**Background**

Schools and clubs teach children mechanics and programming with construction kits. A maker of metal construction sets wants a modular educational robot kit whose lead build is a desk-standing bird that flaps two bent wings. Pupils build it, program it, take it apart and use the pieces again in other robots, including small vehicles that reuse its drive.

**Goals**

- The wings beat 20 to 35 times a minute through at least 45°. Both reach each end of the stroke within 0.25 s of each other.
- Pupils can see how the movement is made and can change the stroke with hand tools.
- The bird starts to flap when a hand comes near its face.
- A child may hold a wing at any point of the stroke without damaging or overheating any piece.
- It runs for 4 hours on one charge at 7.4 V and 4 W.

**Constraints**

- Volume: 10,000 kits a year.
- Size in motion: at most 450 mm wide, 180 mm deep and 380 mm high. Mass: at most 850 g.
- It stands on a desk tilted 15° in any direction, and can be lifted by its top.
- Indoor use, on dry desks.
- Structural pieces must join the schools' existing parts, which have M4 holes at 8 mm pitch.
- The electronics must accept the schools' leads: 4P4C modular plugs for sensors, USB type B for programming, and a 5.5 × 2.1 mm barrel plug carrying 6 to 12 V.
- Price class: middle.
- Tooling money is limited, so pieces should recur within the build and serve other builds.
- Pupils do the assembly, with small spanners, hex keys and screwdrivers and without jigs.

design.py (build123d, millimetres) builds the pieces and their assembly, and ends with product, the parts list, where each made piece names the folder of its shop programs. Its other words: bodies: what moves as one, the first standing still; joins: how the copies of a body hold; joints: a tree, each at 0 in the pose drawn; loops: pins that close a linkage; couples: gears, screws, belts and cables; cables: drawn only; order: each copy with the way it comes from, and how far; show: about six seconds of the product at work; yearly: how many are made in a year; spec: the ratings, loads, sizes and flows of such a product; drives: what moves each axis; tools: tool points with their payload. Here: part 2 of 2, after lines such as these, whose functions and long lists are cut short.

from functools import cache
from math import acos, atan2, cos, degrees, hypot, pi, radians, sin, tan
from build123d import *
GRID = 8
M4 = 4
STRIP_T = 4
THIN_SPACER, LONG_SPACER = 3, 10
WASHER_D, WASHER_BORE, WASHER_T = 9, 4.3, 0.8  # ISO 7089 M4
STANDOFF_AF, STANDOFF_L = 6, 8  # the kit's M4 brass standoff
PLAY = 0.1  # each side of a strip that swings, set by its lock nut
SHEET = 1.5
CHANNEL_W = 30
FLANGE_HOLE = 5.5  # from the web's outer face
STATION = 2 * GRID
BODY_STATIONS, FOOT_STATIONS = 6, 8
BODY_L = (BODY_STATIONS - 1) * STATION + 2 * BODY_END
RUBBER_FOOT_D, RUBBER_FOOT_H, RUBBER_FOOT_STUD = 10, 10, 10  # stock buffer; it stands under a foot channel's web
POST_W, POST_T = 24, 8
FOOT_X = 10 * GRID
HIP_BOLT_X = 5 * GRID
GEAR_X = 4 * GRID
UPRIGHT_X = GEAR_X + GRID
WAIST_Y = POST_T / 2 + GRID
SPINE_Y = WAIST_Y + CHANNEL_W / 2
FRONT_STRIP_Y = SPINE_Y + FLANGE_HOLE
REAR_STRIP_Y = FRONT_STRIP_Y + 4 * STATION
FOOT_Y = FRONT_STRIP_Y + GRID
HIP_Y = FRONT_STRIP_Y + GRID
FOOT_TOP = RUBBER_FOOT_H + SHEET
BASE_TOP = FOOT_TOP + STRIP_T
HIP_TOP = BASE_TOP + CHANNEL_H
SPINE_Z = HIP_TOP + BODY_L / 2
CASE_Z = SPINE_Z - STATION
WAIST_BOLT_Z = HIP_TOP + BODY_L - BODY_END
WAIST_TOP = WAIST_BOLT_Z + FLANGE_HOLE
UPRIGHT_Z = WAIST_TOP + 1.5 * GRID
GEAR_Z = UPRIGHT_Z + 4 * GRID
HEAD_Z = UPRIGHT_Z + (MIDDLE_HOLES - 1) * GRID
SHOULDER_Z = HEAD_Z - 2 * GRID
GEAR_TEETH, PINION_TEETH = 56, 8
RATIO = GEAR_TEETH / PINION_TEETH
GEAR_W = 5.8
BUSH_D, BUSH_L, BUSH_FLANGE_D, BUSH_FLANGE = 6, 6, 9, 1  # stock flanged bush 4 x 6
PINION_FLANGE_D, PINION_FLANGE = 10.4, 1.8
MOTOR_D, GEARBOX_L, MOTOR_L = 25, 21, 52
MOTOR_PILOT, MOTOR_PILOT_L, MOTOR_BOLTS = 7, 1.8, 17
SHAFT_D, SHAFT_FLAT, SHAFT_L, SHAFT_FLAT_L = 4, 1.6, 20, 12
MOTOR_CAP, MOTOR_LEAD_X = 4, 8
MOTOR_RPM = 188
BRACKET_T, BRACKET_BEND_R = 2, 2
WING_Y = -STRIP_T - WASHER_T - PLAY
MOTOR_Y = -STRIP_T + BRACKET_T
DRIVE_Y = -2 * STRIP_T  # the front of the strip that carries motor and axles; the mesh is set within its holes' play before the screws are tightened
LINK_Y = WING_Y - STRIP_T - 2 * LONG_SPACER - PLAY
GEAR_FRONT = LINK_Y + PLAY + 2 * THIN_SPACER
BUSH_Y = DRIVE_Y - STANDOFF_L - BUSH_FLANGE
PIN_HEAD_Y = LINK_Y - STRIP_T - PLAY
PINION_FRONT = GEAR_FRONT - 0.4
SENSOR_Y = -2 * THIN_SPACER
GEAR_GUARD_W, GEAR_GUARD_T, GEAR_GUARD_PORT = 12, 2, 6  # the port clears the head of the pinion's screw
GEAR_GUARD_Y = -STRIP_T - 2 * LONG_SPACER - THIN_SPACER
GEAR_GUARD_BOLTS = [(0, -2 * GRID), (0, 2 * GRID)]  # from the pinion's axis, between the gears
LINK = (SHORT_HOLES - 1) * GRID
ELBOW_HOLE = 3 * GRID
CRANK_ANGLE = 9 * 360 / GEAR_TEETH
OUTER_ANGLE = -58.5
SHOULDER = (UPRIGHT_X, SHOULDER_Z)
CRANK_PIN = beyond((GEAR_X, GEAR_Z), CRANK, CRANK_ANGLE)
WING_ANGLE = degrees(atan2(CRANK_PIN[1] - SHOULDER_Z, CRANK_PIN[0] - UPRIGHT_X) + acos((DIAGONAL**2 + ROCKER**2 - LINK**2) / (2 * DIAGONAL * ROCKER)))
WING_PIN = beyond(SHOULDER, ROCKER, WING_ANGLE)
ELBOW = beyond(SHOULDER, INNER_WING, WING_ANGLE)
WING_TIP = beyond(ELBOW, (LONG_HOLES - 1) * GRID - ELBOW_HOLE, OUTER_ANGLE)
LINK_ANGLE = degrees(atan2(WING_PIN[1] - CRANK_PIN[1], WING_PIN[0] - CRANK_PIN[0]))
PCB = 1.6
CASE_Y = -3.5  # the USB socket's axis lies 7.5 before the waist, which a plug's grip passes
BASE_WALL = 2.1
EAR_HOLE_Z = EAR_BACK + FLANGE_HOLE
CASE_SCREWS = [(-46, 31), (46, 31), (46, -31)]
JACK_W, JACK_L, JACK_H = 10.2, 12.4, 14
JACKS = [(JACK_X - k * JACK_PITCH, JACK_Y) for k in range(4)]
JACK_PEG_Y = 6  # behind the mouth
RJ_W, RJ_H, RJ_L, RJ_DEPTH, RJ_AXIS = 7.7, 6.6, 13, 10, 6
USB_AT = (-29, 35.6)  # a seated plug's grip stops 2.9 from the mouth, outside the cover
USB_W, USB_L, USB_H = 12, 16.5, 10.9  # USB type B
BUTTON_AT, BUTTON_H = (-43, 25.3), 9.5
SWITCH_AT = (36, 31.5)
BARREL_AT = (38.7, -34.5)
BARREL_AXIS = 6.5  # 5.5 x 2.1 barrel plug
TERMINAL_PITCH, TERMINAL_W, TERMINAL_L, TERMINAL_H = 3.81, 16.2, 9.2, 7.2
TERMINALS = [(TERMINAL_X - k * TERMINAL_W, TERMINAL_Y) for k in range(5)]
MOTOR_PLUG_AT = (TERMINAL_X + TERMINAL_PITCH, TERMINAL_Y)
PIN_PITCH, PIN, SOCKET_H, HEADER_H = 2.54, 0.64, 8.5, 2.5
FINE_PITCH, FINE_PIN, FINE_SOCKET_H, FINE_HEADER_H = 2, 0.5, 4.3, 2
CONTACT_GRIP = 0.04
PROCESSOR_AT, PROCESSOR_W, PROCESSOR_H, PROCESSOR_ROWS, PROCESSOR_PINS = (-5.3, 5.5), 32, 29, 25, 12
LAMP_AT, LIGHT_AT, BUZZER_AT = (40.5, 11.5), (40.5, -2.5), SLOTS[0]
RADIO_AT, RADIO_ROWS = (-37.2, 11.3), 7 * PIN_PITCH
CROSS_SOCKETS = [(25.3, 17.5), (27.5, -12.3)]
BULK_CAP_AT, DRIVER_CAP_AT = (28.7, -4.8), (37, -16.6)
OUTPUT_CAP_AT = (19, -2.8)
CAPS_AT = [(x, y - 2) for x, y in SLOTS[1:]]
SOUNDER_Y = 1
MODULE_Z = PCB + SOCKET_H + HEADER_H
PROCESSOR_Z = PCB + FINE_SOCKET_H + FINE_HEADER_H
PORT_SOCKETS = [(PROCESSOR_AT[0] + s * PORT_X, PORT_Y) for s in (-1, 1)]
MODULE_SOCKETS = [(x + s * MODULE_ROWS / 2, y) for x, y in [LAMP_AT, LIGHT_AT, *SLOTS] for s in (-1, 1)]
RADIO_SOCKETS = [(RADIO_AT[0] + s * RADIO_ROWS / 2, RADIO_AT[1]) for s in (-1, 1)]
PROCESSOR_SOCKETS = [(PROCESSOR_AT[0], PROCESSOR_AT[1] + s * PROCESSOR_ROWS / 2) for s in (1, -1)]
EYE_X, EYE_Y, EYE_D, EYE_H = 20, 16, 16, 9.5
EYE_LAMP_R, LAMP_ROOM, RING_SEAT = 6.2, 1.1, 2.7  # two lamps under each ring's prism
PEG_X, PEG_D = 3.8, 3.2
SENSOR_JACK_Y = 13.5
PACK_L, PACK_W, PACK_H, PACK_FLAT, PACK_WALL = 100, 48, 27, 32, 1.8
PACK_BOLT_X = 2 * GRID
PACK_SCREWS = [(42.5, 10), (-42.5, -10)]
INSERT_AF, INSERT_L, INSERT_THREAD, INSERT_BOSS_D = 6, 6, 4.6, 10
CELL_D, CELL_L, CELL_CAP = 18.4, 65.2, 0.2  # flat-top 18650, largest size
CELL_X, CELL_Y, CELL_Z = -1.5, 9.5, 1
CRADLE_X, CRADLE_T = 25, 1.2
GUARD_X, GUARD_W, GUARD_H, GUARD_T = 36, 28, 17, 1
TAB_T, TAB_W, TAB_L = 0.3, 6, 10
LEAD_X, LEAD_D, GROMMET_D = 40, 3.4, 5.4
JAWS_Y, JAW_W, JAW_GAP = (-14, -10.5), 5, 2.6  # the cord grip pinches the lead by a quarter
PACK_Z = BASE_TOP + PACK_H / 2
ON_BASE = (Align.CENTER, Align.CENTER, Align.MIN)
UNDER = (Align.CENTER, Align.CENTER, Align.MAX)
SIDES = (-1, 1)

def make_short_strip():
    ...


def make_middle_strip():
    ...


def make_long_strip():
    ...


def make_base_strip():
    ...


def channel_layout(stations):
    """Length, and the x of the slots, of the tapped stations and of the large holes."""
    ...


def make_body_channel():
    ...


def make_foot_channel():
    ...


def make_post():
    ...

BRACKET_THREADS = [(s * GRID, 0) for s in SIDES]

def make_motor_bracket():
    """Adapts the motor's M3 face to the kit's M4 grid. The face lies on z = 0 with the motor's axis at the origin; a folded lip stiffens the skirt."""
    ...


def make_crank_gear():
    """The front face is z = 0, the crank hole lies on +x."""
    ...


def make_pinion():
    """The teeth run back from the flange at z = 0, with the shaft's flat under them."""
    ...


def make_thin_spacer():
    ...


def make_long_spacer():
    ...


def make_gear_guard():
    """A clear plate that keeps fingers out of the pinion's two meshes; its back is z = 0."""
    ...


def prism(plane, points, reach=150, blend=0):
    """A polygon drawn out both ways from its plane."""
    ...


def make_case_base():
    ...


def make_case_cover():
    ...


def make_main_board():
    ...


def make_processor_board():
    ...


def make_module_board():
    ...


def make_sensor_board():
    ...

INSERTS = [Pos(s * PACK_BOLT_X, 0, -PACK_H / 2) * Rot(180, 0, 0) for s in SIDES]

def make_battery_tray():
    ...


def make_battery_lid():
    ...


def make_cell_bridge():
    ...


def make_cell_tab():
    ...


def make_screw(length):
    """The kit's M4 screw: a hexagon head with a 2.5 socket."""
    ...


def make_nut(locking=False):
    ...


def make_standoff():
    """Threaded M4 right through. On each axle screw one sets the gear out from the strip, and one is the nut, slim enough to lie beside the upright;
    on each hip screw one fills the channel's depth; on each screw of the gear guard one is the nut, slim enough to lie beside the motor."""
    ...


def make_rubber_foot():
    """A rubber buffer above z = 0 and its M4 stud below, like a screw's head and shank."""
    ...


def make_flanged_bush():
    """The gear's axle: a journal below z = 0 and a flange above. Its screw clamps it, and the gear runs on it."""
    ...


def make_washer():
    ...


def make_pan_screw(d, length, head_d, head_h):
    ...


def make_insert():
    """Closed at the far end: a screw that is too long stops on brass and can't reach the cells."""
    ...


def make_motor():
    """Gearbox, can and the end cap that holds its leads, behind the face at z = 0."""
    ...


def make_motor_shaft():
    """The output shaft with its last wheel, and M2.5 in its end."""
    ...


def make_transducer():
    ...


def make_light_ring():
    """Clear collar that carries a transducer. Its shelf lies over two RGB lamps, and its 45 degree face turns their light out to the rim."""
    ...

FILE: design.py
def make_rj_plug():
    """Its nose points to -y; y = 0 is the jack's mouth."""
    with BuildPart() as part:
        with Locations((0, RJ_L / 2 - RJ_DEPTH, 0)):
            Box(RJ_W, RJ_L, RJ_H)
        top = RJ_H / 2
        latch = [(-RJ_DEPTH, top), (1.5 - RJ_DEPTH, top), (1.5 - RJ_DEPTH, top + 1.1), (4, top + 1.1), (4, top + 1.8), (-1.5, top + 1.8), (-1.5, top + 2.3), (-2, top + 2.3), (-4, top + 1.8), (-RJ_DEPTH, top + 1.8)]
        add(prism(Plane.YZ, latch, 1.6))
    return part.part


def make_rj_jack(upright=False):
    """Its mouth is y = 0 and the plug's axis z = 0; two pegs stand under it, or in the back of an upright one."""
    with BuildPart() as part:
        with Locations((0, -JACK_L / 2, JACK_H / 2 - RJ_AXIS)):
            Box(JACK_W + upright * 1.4, JACK_L, JACK_H)
        Box(RJ_W + 0.1, 2 * RJ_DEPTH + 0.1, RJ_H + 0.1, mode=Mode.SUBTRACT)
        Box(3.4, 2 * RJ_DEPTH + 0.1, RJ_H / 2 + 1.85, align=ON_BASE, mode=Mode.SUBTRACT)
        with Locations((0, -3.45, 0)):
            Box(3.4, 4, RJ_H / 2 + 2.5, align=ON_BASE, mode=Mode.SUBTRACT)
        if upright:
            with BuildSketch(Plane.XZ.offset(JACK_L)):
                with Locations(*[(s * PEG_X, EYE_Y - SENSOR_JACK_Y) for s in SIDES]):
                    Circle(PEG_D / 2 - 0.1)
            extrude(amount=PCB)
        else:
            with Locations(*[(s * PEG_X, -JACK_PEG_Y, -RJ_AXIS) for s in SIDES]):
                Cylinder(PEG_D / 2 - 0.1, PCB, align=UNDER)
    return part.part


def make_usb_socket():
    with BuildPart() as part:
        Box(USB_W, USB_L, USB_H, align=(Align.CENTER, Align.MAX, Align.MIN))
        with BuildSketch(Plane.XZ):
            Polygon((-4.2, 1.5), (4.2, 1.5), (4.2, 7.7), (2.7, 9.3), (-2.7, 9.3), (-4.2, 7.7), align=None)
            with Locations((0, 5.3)):
                Rectangle(5.6, 3.2, mode=Mode.SUBTRACT)
        extrude(amount=9, mode=Mode.SUBTRACT)
    return part.part


def make_terminal_header():
    """Four poles; its mouth is y = 0, toward -y."""
    with BuildPart() as part:
        Box(TERMINAL_W - 0.2, TERMINAL_L, TERMINAL_H, align=(Align.CENTER, Align.MIN, Align.MIN))
        with Locations((0, 0, TERMINAL_H / 2)):
            Box(4 * TERMINAL_PITCH - 0.4, 14, 5.2, mode=Mode.SUBTRACT)
        with BuildSketch(Plane.XZ.offset(-1)):
            with Locations((0, TERMINAL_H / 2)):
                with GridLocations(TERMINAL_PITCH, 1, 4, 1):
                    Rectangle(0.8, 0.8)
        extrude(amount=-6.5)
    return part.part


def make_terminal_plug():
    """Two poles with screw clamps, in the header's frame."""
    with BuildPart() as part:
        with Locations((0, 0, -0.4 + PCB / 2)):
            Box(2 * TERMINAL_PITCH, 8, 10, align=(Align.CENTER, Align.MAX, Align.MIN))
        with Locations((0, 3.4, TERMINAL_H / 2)):
            Box(2 * TERMINAL_PITCH - 0.5, 6.8, 5.1)
        with Locations((0, 1.5, TERMINAL_H + 0.7)):
            Box(1.8, 5, 1.2)
        with GridLocations(TERMINAL_PITCH, 1, 2, 1):
            with Locations((0, 4, TERMINAL_H / 2)):
                Box(0.8 - CONTACT_GRIP, 7, 0.8 - CONTACT_GRIP, mode=Mode.SUBTRACT)
            with Locations((0, -4, 10.4)):
                Cylinder(1.45, 2, mode=Mode.SUBTRACT)
                Box(2.6, 0.5, 3.2, mode=Mode.SUBTRACT)
            with Locations((0, -8, TERMINAL_H / 2)):
                Box(2.2, 6, 2.4, mode=Mode.SUBTRACT)
    return part.part


def make_barrel_socket():
    with BuildPart() as part:
        Box(8.8, 14, 10.8, align=(Align.CENTER, Align.MIN, Align.MIN))
        with BuildSketch(Plane.XZ):
            with Locations((0, BARREL_AXIS)):
                Circle(2.75 - CONTACT_GRIP / 2)
                Circle(1.05, mode=Mode.SUBTRACT)
        extrude(amount=-9, mode=Mode.SUBTRACT)
    return part.part


BARREL_DROP, BARREL_TAIL, BARREL_TURN = 11, 19, 25


def make_barrel_plug():
    """An angled plug: the barrel points to +z, the lead leaves along +x."""
    with BuildPart() as part:
        Cylinder(4.7, BARREL_DROP + 4, align=UNDER)
        fillet(part.edges().sort_by(Axis.Z)[0], 2)
        Cylinder(2.75, 8.8, align=ON_BASE)
        Cylinder(1.05, 9, align=ON_BASE, mode=Mode.SUBTRACT)
        with Locations(Plane.YZ.shift_origin((0, 0, -BARREL_DROP))):
            Cone(3.7, 2.6, BARREL_TAIL, align=ON_BASE)
            with Locations(*[(0, 0, BARREL_TAIL - 1 - 2 * k) for k in range(3)]):
                Cylinder(3.3, 1)
    return part.part


def make_slide_switch():
    with BuildPart() as part:
        Box(8.6, 4.4, 4.7, align=ON_BASE)
        with Locations((1, 5, 2.4)):
            Box(3, 6, 2.4)
    return part.part


def make_button():
    with BuildPart() as part:
        Box(6, 6, 3.6, align=ON_BASE)
        Cylinder(1.75, BUTTON_H, align=ON_BASE)
    return part.part


def make_capacitor(d, height):
    """An aluminium can on a square foot."""
    with BuildPart() as part:
        Cylinder(d / 2, height, align=ON_BASE)
        fillet(part.edges().sort_by(Axis.Z)[-1], 0.4)
        Box(d + 0.3, d + 0.3, 1, align=ON_BASE)
    return part.part


def make_sounder():
    with BuildPart() as part:
        Cylinder(3.1, 3.4, align=ON_BASE)
        with Locations((0, 0, 3.4)):
            Hole(0.6, 1)
    return part.part


def make_socket(pins, pitch=PIN_PITCH, pin=PIN, height=SOCKET_H):
    """A row of contacts along y."""
    with BuildPart() as part:
        Box(pitch, pins * pitch, height, align=ON_BASE)
        with Locations((0, 0, height)):
            with GridLocations(1, pitch, 1, pins):
                Box(pin - CONTACT_GRIP, pin - CONTACT_GRIP, height - 1, align=UNDER, mode=Mode.SUBTRACT)
                Box(1.8 * pin, 1.8 * pin, 0.6, align=UNDER, mode=Mode.SUBTRACT)
    return part.part


def make_header(pins, pitch=PIN_PITCH, pin=PIN, height=HEADER_H, reach=6):
    """A row of pins along y, hanging under z = 0."""
    with BuildPart() as part:
        Box(pitch, pins * pitch, height, align=UNDER)
        with GridLocations(1, pitch, 1, pins):
            Box(pin, pin, height + reach, align=UNDER)
    return part.part


def make_radio():
    """A Bluetooth module with its shield can and two rows of pins."""
    with BuildPart() as part:
        with Locations((0, -5.3, 0)):
            Box(21, 24, 1, align=ON_BASE)
        with Locations((-2, -4.5, 1)):
            Box(13.4, 15.6, 2.6, align=ON_BASE)
        with GridLocations(RADIO_ROWS, 1, 2, 1):
            add(make_header(5))
    return part.part


def make_cell():
    with BuildPart() as part:
        Cylinder(CELL_D / 2, CELL_L - CELL_CAP, align=ON_BASE)
        chamfer(part.edges().filter_by(GeomType.CIRCLE), 0.4)
        Cylinder(3.3, CELL_L, align=ON_BASE)
    return part.part


def make_protection_board():
    with BuildPart() as part:
        Box(GUARD_T, GUARD_W, GUARD_H, align=ON_BASE)
        with Locations((GUARD_T / 2, -3, GUARD_H / 2)):
            with GridLocations(1, 7, 1, 2):
                Box(1.2, 4, 5, align=(Align.MIN, Align.CENTER, Align.CENTER))
    return part.part


def make_grommet():
    """The lead's strain relief, along z; its neck lies in the case's wall."""
    with BuildPart() as part:
        Cylinder(GROMMET_D / 2, 12)
        with Locations((0, 0, 4.1), (0, 0, -4.1)):
            Cylinder(GROMMET_D / 2 + 1, 3.8)
        Hole(LEAD_D / 2, 20)
    return part.part


# ======== Places
def front(x, y, z, angle=0):
    """Local z points to the viewer; the angle runs anticlockwise as seen from there."""
    return Pos(x, y, z) * Rot(90, 0, 0) * Rot(0, 0, angle)


def rear(x, y, z, angle=0):
    return Pos(x, y, z) * Rot(-90, 0, 0) * Rot(0, 0, angle)


def under(x, y, z, angle=0):
    return Pos(x, y, z) * Rot(180, 0, 0) * Rot(0, 0, angle)


def wing(side, point, y, angle=0, facing=front):
    """A place on the right wing (1), or its mirror image on the left (-1)."""
    return facing(side * point[0], y, point[1], angle if side > 0 else 180 - angle)


CASE = front(0, CASE_Y, CASE_Z)
SENSOR = front(0, SENSOR_Y, HEAD_Z)
PACK = Pos(0, REAR_STRIP_Y, PACK_Z)
PINION_ANGLE = 180 / PINION_TEETH
SENSOR_JACK = Pos(0, SENSOR_Y + JACK_L, HEAD_Z + SENSOR_JACK_Y)
BARREL_PLUG = Pos(BARREL_AT[0], CASE_Y - PCB - BARREL_AXIS, CASE_Z + BARREL_AT[1] - 0.5) * Rot(0, 0, BARREL_TURN)
GROMMET = PACK * front(LEAD_X, 2 - PACK_W / 2, 0)
CELL_ENDS = (CELL_X - CELL_L / 2, CELL_X + CELL_L / 2)
FOOT_BOLTS = [(s * FOOT_X + d * GRID, y) for y in (FRONT_STRIP_Y, REAR_STRIP_Y) for s in SIDES for d in SIDES]
RUBBER_FEET = [(s * (FOOT_X + GRID), FOOT_Y + k * STATION) for k in (-3.5, 2.5) for s in SIDES]  # in the foremost slots, and in those before the rear strip
BACK_BOLTS = [(s * GRID, CASE_Z + d * GRID) for s in SIDES for d in SIDES]
UPRIGHT_BOLTS = [(s * UPRIGHT_X, UPRIGHT_Z + k * STATION) for s in SIDES for k in (0, 1)]


def on_board(at, z=PCB, angle=0):
    return CASE * Pos(*at, z) * Rot(0, 0, angle)


if __name__ == "__main__":
    short_strip, middle_strip, long_strip, base_strip = make_short_strip(), make_middle_strip(), make_long_strip(), make_base_strip()
    body_channel, foot_channel, post = make_body_channel(), make_foot_channel(), make_post()
    gear, bush, thin_spacer, long_spacer = make_crank_gear(), make_flanged_bush(), make_thin_spacer(), make_long_spacer()
    nut, lock_nut, insert = make_nut(), make_nut(True), make_insert()
    standoff, brass_washer, nylon_washer, rubber_foot = make_standoff(), make_washer(), make_washer(), make_rubber_foot()
    motor_screw, case_screw = make_pan_screw(3, 6, 5.6, 2.4), make_pan_screw(2.2, 9.5, 4.2, 1.8)
    module, transducer, light_ring, cell, cell_tab = make_module_board(), make_transducer(), make_light_ring(), make_cell(), make_cell_tab()
    rj_jack, rj_plug, terminal = make_rj_jack(), make_rj_plug(), make_terminal_header()
    short_socket, long_socket, header, capacitor = make_socket(5), make_socket(8), make_header(5), make_capacitor(6.3, 7.7)
    fine_socket = make_socket(PROCESSOR_PINS, FINE_PITCH, FINE_PIN, FINE_SOCKET_H)
    fine_header = make_header(PROCESSOR_PINS, FINE_PITCH, FINE_PIN, FINE_HEADER_H, 3)
    assembly = Compound(children=[
        *[under(s * FOOT_X, FOOT_Y, FOOT_TOP, 90) * foot_channel for s in SIDES],  # Foot channel
        *[under(x, y, FOOT_TOP - SHEET) * rubber_foot for x, y in RUBBER_FEET],  # Rubber foot
        *[Pos(-FOOT_X - GRID, y, FOOT_TOP) * base_strip for y in (FRONT_STRIP_Y, REAR_STRIP_Y)],  # Base strip
        under(0, HIP_Y, HIP_TOP) * body_channel,  # Body channel-1
        rear(0, SPINE_Y, SPINE_Z, 90) * body_channel,  # Body channel-2
        front(0, SPINE_Y, CASE_Z) * body_channel,  # Body channel-3
        under(0, WAIST_Y, WAIST_TOP) * body_channel,  # Body channel-4
        *[Pos(s * GEAR_X, POST_T / 2, WAIST_TOP) * post for s in SIDES],  # Post
        *[front(s * UPRIGHT_X, 0, UPRIGHT_Z, 90) * middle_strip for s in SIDES],  # Middle strip
        *[wing(s, SHOULDER, WING_Y, WING_ANGLE) * middle_strip for s in SIDES],  # Middle strip
        *[wing(s, ELBOW, WING_Y - STRIP_T, OUTER_ANGLE) * Pos(-ELBOW_HOLE, 0, 0) * long_strip for s in SIDES],  # Long strip
        *[wing(s, CRANK_PIN, LINK_Y, LINK_ANGLE) * short_strip for s in SIDES],  # Short strip
        front(-LINK / 2, STRIP_T, HEAD_Z) * short_strip,  # Short strip-3
        front(-LINK / 2, -STRIP_T, GEAR_Z) * short_strip,  # Short strip-4
        rear(0, -STRIP_T, GEAR_Z, 180) * make_motor_bracket(),  # Motor bracket-1
        front(0, MOTOR_Y, GEAR_Z) * make_motor(),  # Gearmotor-1
        front(0, MOTOR_Y, GEAR_Z, PINION_ANGLE) * make_motor_shaft(),  # Motor shaft-1
        front(0, PINION_FRONT, GEAR_Z, PINION_ANGLE) * make_pinion(),  # Pinion-1
        front(0, PINION_FRONT - PINION_FLANGE, GEAR_Z) * make_pan_screw(2.5, 8, 5, 2.1),  # Pinion screw-1
        front(0, GEAR_GUARD_Y, GEAR_Z) * make_gear_guard(),  # Gear guard-1
        *[front(0, -STRIP_T, GEAR_Z + s * MOTOR_BOLTS / 2) * motor_screw for s in SIDES],  # Motor screw
        *[wing(s, (GEAR_X, GEAR_Z), GEAR_FRONT, CRANK_ANGLE) * gear for s in SIDES],  # Crank gear
        *[rear(s * GEAR_X, BUSH_Y, GEAR_Z) * bush for s in SIDES],  # Flanged bush
        *[front(s * GEAR_X, BUSH_Y - BUSH_L, GEAR_Z) * brass_washer for s in SIDES],  # Brass washer
        *[wing(s, SHOULDER, -STRIP_T) * nylon_washer for s in SIDES],  # Nylon washer
        *[wing(s, CRANK_PIN, GEAR_FRONT - k * THIN_SPACER) * thin_spacer for s in SIDES for k in (0, 1)],  # Thin spacer
        *[front(s * GRID, -k * THIN_SPACER, HEAD_Z) * thin_spacer for s in SIDES for k in (0, 1)],  # Thin spacer
        *[front(x, GEAR_GUARD_Y + THIN_SPACER, GEAR_Z + z) * thin_spacer for x, z in GEAR_GUARD_BOLTS],  # Thin spacer
        *[wing(s, WING_PIN, LINK_Y + PLAY + k * LONG_SPACER) * long_spacer for s in SIDES for k in (2, 1)],  # Long spacer
        *[front(x, -STRIP_T - k * LONG_SPACER, GEAR_Z + z) * long_spacer for k in (1, 0) for x, z in GEAR_GUARD_BOLTS],  # Long spacer
        *[Pos(s * HIP_BOLT_X, FRONT_STRIP_Y, BASE_TOP) * standoff for s in SIDES],  # Standoff
        *[facing(s * GEAR_X, y, GEAR_Z, 90) * standoff for facing, y in ((front, DRIVE_Y), (rear, -STRIP_T)) for s in SIDES],  # Standoff
        *[rear(x, MOTOR_Y, GEAR_Z + z) * standoff for x, z in GEAR_GUARD_BOLTS],  # Standoff
        *[under(s * GRID, FRONT_STRIP_Y, HIP_TOP - SHEET) * make_screw(6) for s in SIDES],  # Screw M4x6
        *[rear(s * GRID, SPINE_Y + SHEET, WAIST_BOLT_Z, 90) * make_screw(6) for s in SIDES],  # Screw M4x6
        *[CASE * Pos(s * (BODY_L / 2 + BASE_WALL + 0.07), d * GRID, EAR_HOLE_Z) * Rot(0, s * 90, 0) * make_screw(6) for s in SIDES for d in SIDES],  # Screw M4x6
        *[front(x, DRIVE_Y, GEAR_Z, 90) * make_screw(6) for x, _ in BRACKET_THREADS],  # Screw M4x6
        *[front(x, SPINE_Y - SHEET, z) * make_screw(8) for x, z in BACK_BOLTS],  # Screw M4x8
        *[under(s * PACK_BOLT_X, REAR_STRIP_Y, FOOT_TOP) * make_screw(8) for s in SIDES],  # Screw M4x8
        *[Pos(x, y, BASE_TOP) * make_screw(10) for x, y in FOOT_BOLTS],  # Screw M4x10
        *[under(s * GEAR_X + d * GRID, POST_T / 2, WAIST_TOP - SHEET) * make_screw(10) for s in SIDES for d in SIDES],  # Screw M4x10
        *[front(s * UPRIGHT_X, -STRIP_T, HEAD_Z) * make_screw(14) for s in SIDES],  # Screw M4x14
        *[wing(s, ELBOW, WING_Y - 2 * STRIP_T) * make_screw(14) for s in SIDES],  # Screw M4x14
        *[rear(s * UPRIGHT_X, 0, GEAR_Z) * make_screw(14) for s in SIDES],  # Screw M4x14
        *[front(s * GRID, SENSOR_Y - PCB, HEAD_Z) * make_screw(16) for s in SIDES],  # Screw M4x16
        *[front(x, -STRIP_T, z) * make_screw(16) for x, z in UPRIGHT_BOLTS],  # Screw M4x16
        *[wing(s, SHOULDER, WING_Y - STRIP_T - PLAY) * make_screw(16) for s in SIDES],  # Screw M4x16
        *[under(s * HIP_BOLT_X, FRONT_STRIP_Y, FOOT_TOP) * make_screw(20) for s in SIDES],  # Screw M4x20
        *[wing(s, CRANK_PIN, PIN_HEAD_Y) * make_screw(22) for s in SIDES],  # Screw M4x22
        *[front(s * GEAR_X, BUSH_Y - BUSH_L - WASHER_T, GEAR_Z) * make_screw(25) for s in SIDES],  # Screw M4x25
        *[wing(s, WING_PIN, PIN_HEAD_Y) * make_screw(35) for s in SIDES],  # Screw M4x35
        *[front(x, GEAR_GUARD_Y - GEAR_GUARD_T, GEAR_Z + z) * make_screw(35) for x, z in GEAR_GUARD_BOLTS],  # Screw M4x35
        *[rear(x, POST_T, z) * nut for x, z in UPRIGHT_BOLTS],  # Nut
        *[rear(s * UPRIGHT_X, STRIP_T, HEAD_Z) * nut for s in SIDES],  # Nut
        *[rear(s * GRID, STRIP_T, HEAD_Z) * nut for s in SIDES],  # Nut
        *[front(s * UPRIGHT_X, DRIVE_Y, GEAR_Z, 90) * nut for s in SIDES],  # Nut
        *[under(x, y, FOOT_TOP - SHEET, 90) * nut for x, y in FOOT_BOLTS],  # Nut
        *[rear(x, SPINE_Y + SHEET, z, 90) * nut for x, z in BACK_BOLTS],  # Nut
        *[Pos(x, y, FOOT_TOP) * nut for x, y in RUBBER_FEET],  # Nut
        *[wing(s, SHOULDER, 0, facing=rear) * lock_nut for s in SIDES],  # Lock nut
        *[wing(s, CRANK_PIN, GEAR_FRONT + GEAR_W, 30 - CRANK_ANGLE, rear) * lock_nut for s in SIDES],  # Lock nut
        *[wing(s, WING_PIN, WING_Y, facing=rear) * lock_nut for s in SIDES],  # Lock nut
        *[wing(s, ELBOW, WING_Y, facing=rear) * lock_nut for s in SIDES],  # Lock nut
        *[Pos(s * HIP_BOLT_X, FRONT_STRIP_Y, HIP_TOP) * lock_nut for s in SIDES],  # Lock nut
        SENSOR * make_sensor_board(),  # Sensor board-1
        *[SENSOR * Pos(s * EYE_X, EYE_Y, PCB + RING_SEAT) * transducer for s in SIDES],  # Transducer
        *[SENSOR * Pos(s * EYE_X, EYE_Y, PCB) * light_ring for s in SIDES],  # Light ring
        SENSOR_JACK * make_rj_jack(True),  # Sensor jack-1
        SENSOR_JACK * rj_plug,  # Modular plug-1
        on_board(JACKS[0], PCB + RJ_AXIS) * rj_plug,  # Modular plug-2
        CASE * make_case_base(),  # Case base-1
        CASE * make_case_cover(),  # Case cover-1
        CASE * make_main_board(),  # Main board-1
        *[CASE * under(x, y, -BASE_WALL) * case_screw for x, y in CASE_SCREWS],  # Case screw
        *[on_board(at, PCB + RJ_AXIS) * rj_jack for at in JACKS],  # Modular jack
        on_board(USB_AT) * make_usb_socket(),  # USB socket-1
        on_board(BUTTON_AT) * make_button(),  # Button-1
        on_board(SWITCH_AT) * make_slide_switch(),  # Power switch-1
        on_board(BARREL_AT) * make_barrel_socket(),  # Barrel socket-1
        BARREL_PLUG * make_barrel_plug(),  # Barrel plug-1
        *[on_board(at) * terminal for at in TERMINALS],  # Terminal header
        on_board(MOTOR_PLUG_AT) * make_terminal_plug(),  # Terminal plug-1
        *[on_board(at) * short_socket for at in MODULE_SOCKETS + RADIO_SOCKETS],  # Short socket
        *[on_board(at, angle=90) * short_socket for at in CROSS_SOCKETS],  # Short socket
        *[on_board(at) * long_socket for at in PORT_SOCKETS],  # Long socket
        *[on_board(at, angle=90) * fine_socket for at in PROCESSOR_SOCKETS],  # Processor socket
        on_board(BULK_CAP_AT) * make_capacitor(8, 10.2),  # Bulk capacitor-1
        on_board(DRIVER_CAP_AT) * make_capacitor(5, 5.8),  # Driver capacitor-1
        on_board(OUTPUT_CAP_AT) * capacitor,  # Output capacitor-1
        *[on_board(at) * capacitor for at in CAPS_AT],  # Capacitor
        on_board(BUZZER_AT, MODULE_Z + PCB) * Pos(0, SOUNDER_Y, 0) * make_sounder(),  # Sounder-1
        on_board(PROCESSOR_AT, PROCESSOR_Z) * make_processor_board(),  # Processor board-1
        *[on_board(at, PROCESSOR_Z, 90) * fine_header for at in PROCESSOR_SOCKETS],  # Processor header
        on_board(LAMP_AT, MODULE_Z) * module,  # Lamp board-1
        on_board(LIGHT_AT, MODULE_Z) * module,  # Light sensor board-1
        on_board(BUZZER_AT, MODULE_Z) * module,  # Buzzer board-1
        *[on_board(at, MODULE_Z) * header for at in MODULE_SOCKETS[:6]],  # Module header
        on_board(RADIO_AT, MODULE_Z) * make_radio(),  # Radio module-1
        PACK * make_battery_tray(),  # Battery tray-1
        PACK * make_battery_lid(),  # Battery lid-1
        *[PACK * under(x, y, -BASE_WALL) * case_screw for x, y in PACK_SCREWS],  # Case screw
        *[PACK * place * insert for place in INSERTS],  # Insert
        *[PACK * Pos(CELL_X - s * CELL_L / 2, s * CELL_Y, CELL_Z) * Rot(0, s * 90, 0) * cell for s in SIDES],  # Cell
        PACK * Pos(CELL_ENDS[0], 0, CELL_Z) * Rot(0, -90, 0) * Rot(0, 0, 90) * make_cell_bridge(),  # Cell bridge-1
        *[PACK * Pos(CELL_ENDS[1], s * CELL_Y, CELL_Z + 2) * Rot(0, 90, 0) * cell_tab for s in SIDES],  # Cell tab
        PACK * Pos(GUARD_X, 0, PACK_WALL - PACK_H / 2) * make_protection_board(),  # Protection board-1
        GROMMET * make_grommet(),  # Grommet-1
    ])

# ======== The product
ORANGE = "#f06a14 anodised aluminium"
AXIS = [0, -1, 0]
FRONT, BACK, UP, DOWN, LEFT, RIGHT = [0, -1, 0], [0, 1, 0], [0, 0, 1], [0, 0, -1], [-1, 0, 0], [1, 0, 0]


def copies(name, *numbers):
    return [f"{name}-{n}" for n in numbers]


def run(name, first, last):
    return copies(name, *range(first, last + 1))


def put(names, way, travel=40):
    return {"put": [names] if isinstance(names, str) else names, "from": way, "travel": travel}


def spot(place, *point):
    return [round(v, 2) for v in (place * Pos(*point)).position]


def thread(male, d, pitch, start, end):
    return {"male": male, "d": d, "pitch": pitch, "from": start, "to": end}


def made(folder, material, finish, **more):
    return {"folder": folder, "material": material, "finish": finish, **more}


def bought(name, finish, material, grams, **more):
    return {"bought": name, "finish": finish, "material": material, "grams": grams, **more}


def channel_threads(stations):
    """Tapped in the sheet itself: two turns, good for 1 kN, so these screws take 0.7 N m at most."""
    length, _, tapped, _ = channel_layout(stations)
    ends = [([s * length / 2, y, FLANGE_HOLE], [s * (length / 2 - SHEET), y, FLANGE_HOLE]) for s in SIDES for y in (-GRID, GRID)]
    sides = [([x, s * CHANNEL_W / 2, FLANGE_HOLE], [x, s * (CHANNEL_W / 2 - SHEET), FLANGE_HOLE]) for s in SIDES for x in tapped]
    return [thread(False, M4, 0.7, a, b) for a, b in ends + sides]


def lead(d, finish, start, start_way, between, end, end_way):
    return {"d": d, "finish": finish, "through": [["frame", start, start_way], *[["frame", *p] for p in between], ["frame", end, end_way]]}


def sensor_lead(dx):
    between = [([3.5 + dx, 22.5, HEAD_Z + 1], [0.2, 0.1, -1]), ([7.5 + dx, 21.5, HEAD_Z - 15], [0.2, -0.15, -1]), ([14.5 + dx, 13, GEAR_Z + 30], [0.1, -0.3, -1]),
               ([16.8 + dx, 3, GEAR_Z], [0, -0.2, -1]), ([17 + dx, -3, GEAR_Z - 22], [0.05, -0.25, -1]), ([20.5 + dx, -9, WAIST_TOP - 3], [0.2, -0.15, -1])]
    return lead(2.4, "black rubber", spot(SENSOR_JACK, dx, RJ_L - RJ_DEPTH, 0), BACK, between, spot(on_board(JACKS[0], PCB + RJ_AXIS), dx, RJ_L - RJ_DEPTH, 0), DOWN)


def motor_lead(side, finish):
    d = 0.8 * side
    between = [([15 + d, 66 + d, GEAR_Z - 9], [0.6, 0.1, -0.8]), ([39 + d, 68 + d, 123], [0.5, 0, -1]), ([46 + d, 66 + d, 102], [0, -0.2, -1]), ([38 + d, 52 + d, 72], [-0.1, -0.5, -1]),
               ([52 + d, 30 + d, 35], [0.4, -0.7, -0.6]), ([57 + d, 11, 19 + d], [0, -0.8, -0.6]), ([48 + d / 2, -0.5 - d, 9.5], [-0.8, -0.5, -0.3]), ([36.5 + d / 2, -5 - d, 8.5], [-0.85, -0.4, 0.3])]
    end = spot(on_board(MOTOR_PLUG_AT), side * TERMINAL_PITCH / 2, -5, TERMINAL_H / 2)
    return lead(1.5, finish, [side * MOTOR_LEAD_X, MOTOR_Y + MOTOR_L + MOTOR_CAP, GEAR_Z], BACK, between, end, UP)


def wing_bodies(n, side):
    """The elbow is set by hand and clamped by its lock nut. The pivot screws float, with 0.2 of end play; each is counted to one body"""
    return {f"{side} gear": [f"Crank gear-{n}", f"Screw M4x22-{n}", f"Lock nut-{2 + n}", *copies("Thin spacer", 2 * n - 1, 2 * n)],
            f"{side} link": [f"Short strip-{n}"],
            f"{side} wing": [f"Middle strip-{2 + n}", f"Long strip-{n}", f"Screw M4x14-{2 + n}", f"Lock nut-{6 + n}", f"Screw M4x35-{n}", f"Lock nut-{4 + n}", *copies("Long spacer", 2 * n - 1, 2 * n)]}


def wing_joints(s, side):
    return [{"name": f"{side} crank", "type": "hinge", "on": "frame", "moves": f"{side} gear", "at": [s * GEAR_X, GEAR_FRONT + GEAR_W / 2, GEAR_Z], "axis": AXIS},
            {"name": f"{side} crank pin", "type": "hinge", "on": f"{side} gear", "moves": f"{side} link", "at": [s * CRANK_PIN[0], LINK_Y - STRIP_T / 2, CRANK_PIN[1]], "axis": AXIS},
            {"name": f"{side} shoulder", "type": "hinge", "on": "frame", "moves": f"{side} wing", "at": [s * UPRIGHT_X, WING_Y - STRIP_T / 2, SHOULDER_Z], "axis": AXIS}]


MOTOR = "DC gear motor 25 mm 7.4 V 188 rpm 3 W"
MODULES = ["Lamp board-1", "Light sensor board-1", "Buzzer board-1"]
ON_MAIN_BOARD = [*run("Modular jack", 1, 4), "USB socket-1", "Button-1", "Power switch-1", "Barrel socket-1", *run("Terminal header", 1, 5),
                 *run("Short socket", 1, 16), *run("Long socket", 1, 2), *run("Processor socket", 1, 2), "Bulk capacitor-1", "Driver capacitor-1", "Output capacitor-1", *run("Capacitor", 1, 3)]
CELL_TOP = CELL_Z + 6
GUARD_TOP = PACK_WALL - PACK_H / 2 + GUARD_H

product = {
    "name": "Flapping bird of a modular educational robot kit",
    "yearly": 10000,
    "pieces": {
        "Foot channel": made("foot_channel", "aluminium 5052-H32", ORANGE, threads=channel_threads(FOOT_STATIONS)),
        "Body channel": made("body_channel", "aluminium 5052-H32", ORANGE, threads=channel_threads(BODY_STATIONS)),
        "Base strip": made("base_strip", "aluminium 5052-H32", ORANGE),
        "Long strip": made("long_strip", "aluminium 5052-H32", ORANGE),
        "Middle strip": made("middle_strip", "aluminium 5052-H32", ORANGE),
        "Short strip": made("short_strip", "aluminium 5052-H32", ORANGE),
        "Post": made("post", "aluminium 6063-T6", ORANGE),
        "Motor bracket": made("motor_bracket", "aluminium 5052-H32", ORANGE, threads=[thread(False, M4, 0.7, [*at, 0], [*at, BRACKET_T]) for at in BRACKET_THREADS]),
        "Crank gear": made("crank_gear", "acetal (POM)", "#f8481c plastic"),
        "Pinion": made("pinion", "PA6-GF30", "black plastic"),
        "Thin spacer": made("thin_spacer", "PA6", "white plastic"),
        "Long spacer": made("long_spacer", "PA6", "white plastic"),
        "Gear guard": made("gear_guard", "PC", "clear"),
        "Case base": made("case_base", "ABS", "black plastic"),
        "Case cover": made("case_cover", "PC", "clear"),
        "Battery tray": made("battery_tray", "PC-ABS V0", "#f04a22 plastic"),
        "Battery lid": made("battery_lid", "PC-ABS V0", "#f04a22 plastic"),
        "Light ring": made("light_ring", "PC", "clear"),
        "Cell bridge": made("cell_bridge", "steel DC01", "nickel"),  # both strips come nickel-plated from the mill, which the grade leaves out
        "Cell tab": made("cell_tab", "steel DC01", "nickel"),
        "Main board": made("main_board", "FR4", "black plastic"),
        "Processor board": made("processor_board", "FR4", "black plastic"),
        "Sensor board": made("sensor_board", "FR4", "black plastic"),
        "Lamp board": made("lamp_board", "FR4", "black plastic"),
        "Light sensor board": made("light_sensor_board", "FR4", "black plastic"),
        "Buzzer board": made("buzzer_board", "FR4", "black plastic"),
        "Gearmotor": bought(MOTOR, "zinc steel", "steel", 84, threads=[thread(False, 3, 0.5, [0, s * MOTOR_BOLTS / 2, 0], [0, s * MOTOR_BOLTS / 2, -6]) for s in SIDES]),
        "Motor shaft": bought(MOTOR, "steel", "steel", 4, threads=[thread(False, 2.5, 0.45, [0, 0, SHAFT_L], [0, 0, SHAFT_L - 8])]),
        **{f"Screw M4x{n}": bought(f"hexagon head screw M4x{n} with hex socket, class 10.9" + ", locking patch" * (n == 25), "nickel", "steel", round(0.85 + 0.08 * n, 1), threads=[thread(True, M4, 0.7, [0, 0, 0], [0, 0, -n])]) for n in (6, 8, 10, 14, 16, 20, 22, 25, 35)},
        "Nut": {"bought": "ISO4032 M4", "finish": "nickel"},
        "Lock nut": {"bought": "ISO10511 M4", "finish": "nickel"},
        "Standoff": bought("hexagon brass standoff M4 x 8, female through, 6 across flats", "brass", "brass C360", 1.3, threads=[thread(False, M4, 0.7, [0, 0, 0], [0, 0, STANDOFF_L])]),
        "Flanged bush": bought("flanged brass bush 4 x 6 x 7, flange 9 x 1", "brass", "brass C360", 1.2),
        "Brass washer": bought("brass washer ISO 7089 4.3 x 9 x 0.8", "brass", "brass C260", 0.3),
        "Nylon washer": {"bought": "NYLON M4", "finish": "white plastic"},
        # The motor's and the pinion's screws carry a locking patch, which their names leave out
        "Motor screw": {"bought": "ISO7045 M3x6"},
        "Pinion screw": {"bought": "ISO7045 M2.5x8", "finish": "nickel"},
        "Case screw": {"bought": "TAPPING 2.2x9.5"},
        "Insert": bought("closed-end hexagon brass insert M4 x 6 for moulding in", "brass", "brass C360", 1, threads=[thread(False, M4, 0.7, [0, 0, 0], [0, 0, -INSERT_THREAD])]),
        "Cell": bought("18650 lithium-ion cell 3.7 V 3000 mAh, flat top", "blue paint", "steel DC01", 47),  # the material is that of its can
        "Protection board": bought("2S lithium protection board 7.4 V 3 A with thermistor", "green plastic", "FR4", 2),
        "Grommet": bought("strain relief grommet for a 3.4 mm lead", "black rubber", "PVC", 0.4),
        "Rubber foot": bought("rubber buffer 10 x 10 with M4 x 10 stud", "black rubber", "steel", 2, threads=[thread(True, M4, 0.7, [0, 0, 0], [0, 0, -RUBBER_FOOT_STUD])]),  # the material is that of its stud
        "Transducer": bought("ultrasonic transducer 40 kHz 16 mm", "aluminium", "aluminium", 2, inside="dark grey paint"),
        "Sensor jack": bought("4P4C modular jack, top entry", "black plastic", "PBT", 1.6),
        "Modular jack": bought("4P4C modular jack, side entry", "#f57a1e plastic", "PBT", 1.5),
        "Modular plug": bought("4P4C modular plug", "clear", "PC", 0.8),
        "USB socket": bought("USB type B socket", "nickel", "steel", 3),
        "Button": bought("surface-mount tactile button 6 x 6 x 9.5, 12 V 50 mA", "black plastic", "PBT", 0.3),
        "Power switch": bought("angled slide switch SPDT 12 V 0.3 A", "black plastic", "PBT", 0.6),
        "Barrel socket": bought("DC socket 5.5 x 2.1 for boards, 3 A", "black plastic", "PBT", 1.6),
        "Barrel plug": bought("angled DC plug 5.5 x 2.1, 3 A", "black plastic", "PVC", 4),
        "Terminal header": bought("terminal header 4 poles 3.81 mm 8 A, 16 mm long", "#f5691e plastic", "PA6", 1.2),
        "Terminal plug": bought("screw terminal plug 2 poles 3.81 mm 8 A", "#f79420 plastic", "PA6", 1.6),
        # Sockets and headers have PBT bodies; the material named is that of their contacts
        "Short socket": bought("socket connector 1 x 5, 2.54 mm", "#b8303c plastic", "phosphor bronze", 0.4),
        "Long socket": bought("socket connector 1 x 8, 2.54 mm", "#b8303c plastic", "phosphor bronze", 0.6),
        "Processor socket": bought("socket connector 1 x 12, 2 mm", "black plastic", "phosphor bronze", 0.4),
        "Processor header": bought("pin header connector 1 x 12, 2 mm", "black plastic", "brass C260", 0.3),
        "Module header": bought("pin header connector 1 x 5, 2.54 mm", "#b8303c plastic", "brass C260", 0.25),
        "Bulk capacitor": bought("electrolytic capacitor 470 uF 16 V, 8 x 10", "aluminium", "aluminium", 0.8),
        "Capacitor": bought("electrolytic capacitor 100 uF 16 V, 6.3 x 7.7", "aluminium", "aluminium", 0.4),
        "Output capacitor": bought("polymer capacitor 100 uF 16 V, ESR 30 milliohms, 6.3 x 7.7", "aluminium", "aluminium", 0.4),
        "Driver capacitor": bought("electrolytic capacitor 47 uF 16 V, 5 x 5.8", "aluminium", "aluminium", 0.2),
        "Sounder": bought("magnetic buzzer 5 V 60 mA, 6 mm", "black plastic", "PBT", 0.4),
        "Radio module": bought("Bluetooth 4.1 plug-in module 5 V 0.1 W", "#cfc6a8 paint", "FR4", 3),
    },

    "bodies": {"frame": [], "pinion": ["Motor shaft-1", "Pinion-1", "Pinion screw-1"], **wing_bodies(1, "left"), **wing_bodies(2, "right")},
    "joins": [
        *[[name, "Main board-1", "solder"] for name in ON_MAIN_BOARD],
        *[[name, "Sensor board-1", "solder"] for name in ("Transducer-1", "Transducer-2", "Sensor jack-1")],
        ["Sounder-1", "Buzzer board-1", "solder"],
        *[[f"Light ring-{n}", "Sensor board-1", "glue"] for n in (1, 2)],
        *[[f"Processor header-{n}", other, how] for n in (1, 2) for other, how in (("Processor board-1", "solder"), (f"Processor socket-{n}", "press"))],
        *[[f"Module header-{n}", other, how] for n in range(1, 7) for other, how in ((MODULES[(n - 1) // 2], "solder"), (f"Short socket-{n}", "press"))],
        *[["Radio module-1", name, "press"] for name in copies("Short socket", 13, 14)],
        ["Modular plug-1", "Sensor jack-1", "snap"], ["Modular plug-2", "Modular jack-1", "snap"],
        ["Terminal plug-1", "Terminal header-1", "press"], ["Barrel plug-1", "Barrel socket-1", "press"],
        *[[f"Insert-{n}", "Battery tray-1", "overmould"] for n in (1, 2)],
        *[[name, f"Cell-{n}", "weld"] for n in (1, 2) for name in ("Cell bridge-1", f"Cell tab-{n}")],
    ],
    "joints": [*wing_joints(1, "right"), *wing_joints(-1, "left"),
               {"name": "motor", "type": "hinge", "on": "frame", "moves": "pinion", "at": [0, MOTOR_Y, GEAR_Z], "axis": AXIS}],
    "loops": [{"between": [f"{side} link", f"{side} wing"], "at": [s * WING_PIN[0], LINK_Y - STRIP_T / 2, WING_PIN[1]], "axis": AXIS} for s, side in ((1, "right"), (-1, "left"))],
    "couples": [{"follows": "motor", "drive": "right crank", "ratio": -RATIO, "between": ["Pinion-1", "Crank gear-2"]},
                {"follows": "left crank", "drive": "motor", "ratio": -1 / RATIO, "between": ["Crank gear-1", "Pinion-1"]}],
    # Estimated for this size of motor, on its shaft: 0.08 N m at 0.4 A and 0.3 N m at 1.2 A, its bare stall. The driver stops at 0.5 A, or 0.11 N m; through 7:1 at 85 %
    "drives": [{"joint": "right crank", "by": ["Gearmotor-1", "Motor shaft-1"], "rated": 0.48, "peak": 0.64, "speed": round(6 * MOTOR_RPM / RATIO), "brake": False}],
    "tools": [{"on": f"Long strip-{n}", "at": [s * WING_TIP[0], WING_Y - 1.5 * STRIP_T, WING_TIP[1]], "payload_kg": 0} for n, s in ((1, -1), (2, 1))],
    # Rail VM: two 18650 cells, 7.4 V, through the 3 A protection board, the barrel lead, a 2 A fuse and a MOSFET that the power switch turns on.
    # The barrel socket takes 6 to 12 V, and a 13 V TVS clamps VM when a motor slows.
    # Rail +5V: the TPS5430 on the main board, 1 A, or USB, 0.5 A, each through a diode, for the processor, the modules, the radio and the four jacks.
    # Gearmotor: about 0.13 A flapping and 0.4 A at rated load, on a MOSFET bridge of the main board, by port M1 and the black and white pair. A held wing draws 0.5 A, 1.6 W in the 3 W motor.
    # Ultrasonic sensor: 5 V, 350 mA at most with its four lamps lit, and one data line from jack A, by the flat cable.
    # The pack is charged through its own lead, unplugged, from an 8.4 V charger.
    # The power switch is the stop: it cuts VM, and programs still load by USB. There is no brake, encoder or fan.
    "cables": [
        sensor_lead(-1.1), sensor_lead(1.1), motor_lead(-1, "white plastic"), motor_lead(1, "black plastic"),
        lead(LEAD_D, "black rubber", spot(PACK, GUARD_X + GUARD_T / 2 + 1, -1, 1), [0.25, -1, 0],
             [(spot(PACK, LEAD_X, JAWS_Y[1], 0), FRONT), (spot(GROMMET, 0, 0, -6), FRONT), (spot(GROMMET, 0, 0, 6), FRONT), ([44, 50.5, 44.5], [0.25, -0.1, 0.95]), ([54, 38.5, 57.5], [0.55, -0.85, 0.05]),
              ([61.5, 25, 48.5], [0.15, -0.4, -0.9]), ([62.5, 20, 28], [0.2, -0.3, -0.95]), ([63.5, 4.5, 15], [-0.35, -0.9, -0.3])],
             spot(BARREL_PLUG, BARREL_TAIL, 0, -BARREL_DROP), [-cos(radians(BARREL_TURN)), -sin(radians(BARREL_TURN)), 0]),
        *[lead(1, finish, spot(PACK, CELL_ENDS[1] + TAB_T, s * CELL_Y, CELL_TOP - 2), RIGHT, [], spot(PACK, GUARD_X - GUARD_T / 2, s * CELL_Y, GUARD_TOP - 1), RIGHT) for s, finish in ((-1, "black plastic"), (1, "red plastic"))],
        lead(1, "blue plastic", spot(PACK, CELL_ENDS[0], 0, CELL_Z + TAB_W / 2 - 0.5), [1, 0, 0.2],
             [(spot(PACK, CELL_X - CRADLE_X, 0, CELL_Z + 4), RIGHT), (spot(PACK, CELL_X + CRADLE_X + 2, 0, CELL_Z + 4), RIGHT)], spot(PACK, GUARD_X - GUARD_T / 2, 0, GUARD_TOP - 1), RIGHT),
    ],
    "order": [
        put(run("Foot channel", 1, 2), UP), put(run("Base strip", 1, 2), UP), put(run("Screw M4x10", 1, 8), UP), put(run("Nut", 11, 18), DOWN), put(run("Rubber foot", 1, 4), DOWN), put(run("Nut", 23, 26), UP),
        {"group": "trunk", "steps": [
            put("Body channel-1", UP), put("Body channel-2", UP), put(run("Screw M4x6", 1, 2), DOWN),
            put("Body channel-3", FRONT), put(run("Screw M4x8", 1, 4), FRONT), put(run("Nut", 19, 22), BACK)]},
        put(run("Screw M4x20", 1, 2), DOWN), put(run("Standoff", 1, 2), UP), put("@trunk", UP), put(run("Lock nut", 9, 10), UP),
        {"group": "waist", "steps": [put("Body channel-4", UP), put(run("Post", 1, 2), UP), put(run("Screw M4x10", 9, 12), DOWN)]},
        put("@waist", FRONT), put(run("Screw M4x6", 3, 4), BACK),
        put(run("Middle strip", 1, 2), FRONT), put(run("Screw M4x16", 3, 6), FRONT), put(run("Nut", 1, 4), BACK),
        put("Short strip-3", BACK), put(run("Screw M4x14", 1, 2), FRONT), put(run("Nut", 5, 6), BACK),
        {"group": "drive", "steps": [
            put(["Gearmotor-1", "Motor shaft-1"], UP), put("Motor bracket-1", FRONT), put(run("Motor screw", 1, 2), FRONT),
            put("Short strip-4", FRONT), put(run("Screw M4x6", 9, 10), FRONT)]},
        put(run("Screw M4x14", 5, 6), BACK), put("@drive", FRONT, 80), put(run("Nut", 9, 10), FRONT),
        *[step for n in (1, 2) for step in (  # washers and spacers are threaded on their screws first; both cranks go on up and outward
            {"group": f"wing {n}", "steps": [put(f"Screw M4x16-{6 + n}", FRONT), put(f"Middle strip-{2 + n}", BACK), put(f"Nylon washer-{n}", BACK)]},
            put(f"@wing {n}", FRONT), put(f"Lock nut-{n}", BACK),
            {"group": f"axle screw {n}", "steps": [put(f"Screw M4x25-{n}", FRONT), put(f"Brass washer-{n}", BACK)]},
            {"group": f"crank {n}", "steps": [
                put(f"Screw M4x22-{n}", FRONT), put(f"Short strip-{n}", BACK), put(f"Thin spacer-{2 * n}", BACK), put(f"Thin spacer-{2 * n - 1}", BACK),
                put(f"Crank gear-{n}", BACK), put(f"Lock nut-{2 + n}", BACK), put(f"@axle screw {n}", FRONT), put(f"Flanged bush-{n}", BACK), put(f"Standoff-{2 + n}", BACK),
                put(f"Screw M4x35-{n}", FRONT, 50), put(f"Long spacer-{2 * n}", BACK), put(f"Long spacer-{2 * n - 1}", BACK)]},
            put(f"@crank {n}", FRONT, 50), put(f"Standoff-{4 + n}", BACK), put(f"Lock nut-{4 + n}", BACK))],
        put("Pinion-1", FRONT), put("Pinion screw-1", FRONT),
        {"group": "guard", "steps": [
            put("Gear guard-1", UP), put(run("Screw M4x35", 3, 4), FRONT, 50), put(run("Thin spacer", 9, 10), BACK),
            put(run("Long spacer", 5, 6), BACK), put(run("Long spacer", 7, 8), BACK)]},
        put("@guard", FRONT, 50), put(run("Standoff", 7, 8), BACK),
        put(run("Long strip", 1, 2), FRONT), put(run("Screw M4x14", 3, 4), FRONT), put(run("Lock nut", 7, 8), BACK),
        {"group": "sensor", "steps": [
            put("Sensor board-1", UP), put("Sensor jack-1", BACK), put(run("Light ring", 1, 2), FRONT), put(run("Transducer", 1, 2), FRONT),
            put(run("Screw M4x16", 1, 2), FRONT), put(copies("Thin spacer", 6, 8), BACK), put(copies("Thin spacer", 5, 7), BACK)]},
        put("@sensor", FRONT), put(run("Nut", 7, 8), BACK),
        {"group": "processor", "steps": [put("Processor board-1", UP), put(run("Processor header", 1, 2), BACK)]},
        *[{"group": name, "steps": [put(name, UP), put(run("Module header", 2 * k + 1, 2 * k + 2), BACK), *[put("Sounder-1", FRONT)] * (name == "Buzzer board-1")]} for k, name in enumerate(MODULES)],
        {"group": "controller", "steps": [
            put("Main board-1", UP), put(ON_MAIN_BOARD[::2], FRONT), put(ON_MAIN_BOARD[1::2], FRONT), put("@processor", FRONT), *[put(f"@{name}", FRONT) for name in MODULES], put("Radio module-1", FRONT),
            put("Case base-1", BACK), put("Case cover-1", FRONT), put(run("Case screw", 1, 3), BACK)]},
        put("@controller", FRONT, 60), put(run("Screw M4x6", 5, 6), LEFT), put(run("Screw M4x6", 7, 8), RIGHT),
        {"group": "cells", "steps": [put(run("Cell", 1, 2), UP), put("Cell bridge-1", LEFT), put(run("Cell tab", 1, 2), RIGHT)]},
        {"group": "battery", "steps": [
            put(run("Insert", 1, 2), UP), put("Battery tray-1", UP), put("@cells", UP), put("Protection board-1", UP), put("Grommet-1", UP),
            put("Battery lid-1", UP), put(run("Case screw", 4, 5), DOWN)]},
        put("@battery", UP), put(run("Screw M4x8", 5, 6), DOWN),
        put("Modular plug-1", BACK, 15), put("Modular plug-2", UP, 12), put("Terminal plug-1", DOWN, 10), put("Barrel plug-1", DOWN, 12),
    ],
    "show": [{"light": True, "seconds": 0.4}, {"move": {"right crank": 720}, "seconds": 4.5, "steady": True}, {"move": {"right crank": 1080}, "seconds": 2.3, "steady": True}],
    "spec": {"grams": 780, "size": [None, None, 337], "volts": 7.4, "watts": 4, "run_hours": 4},
}
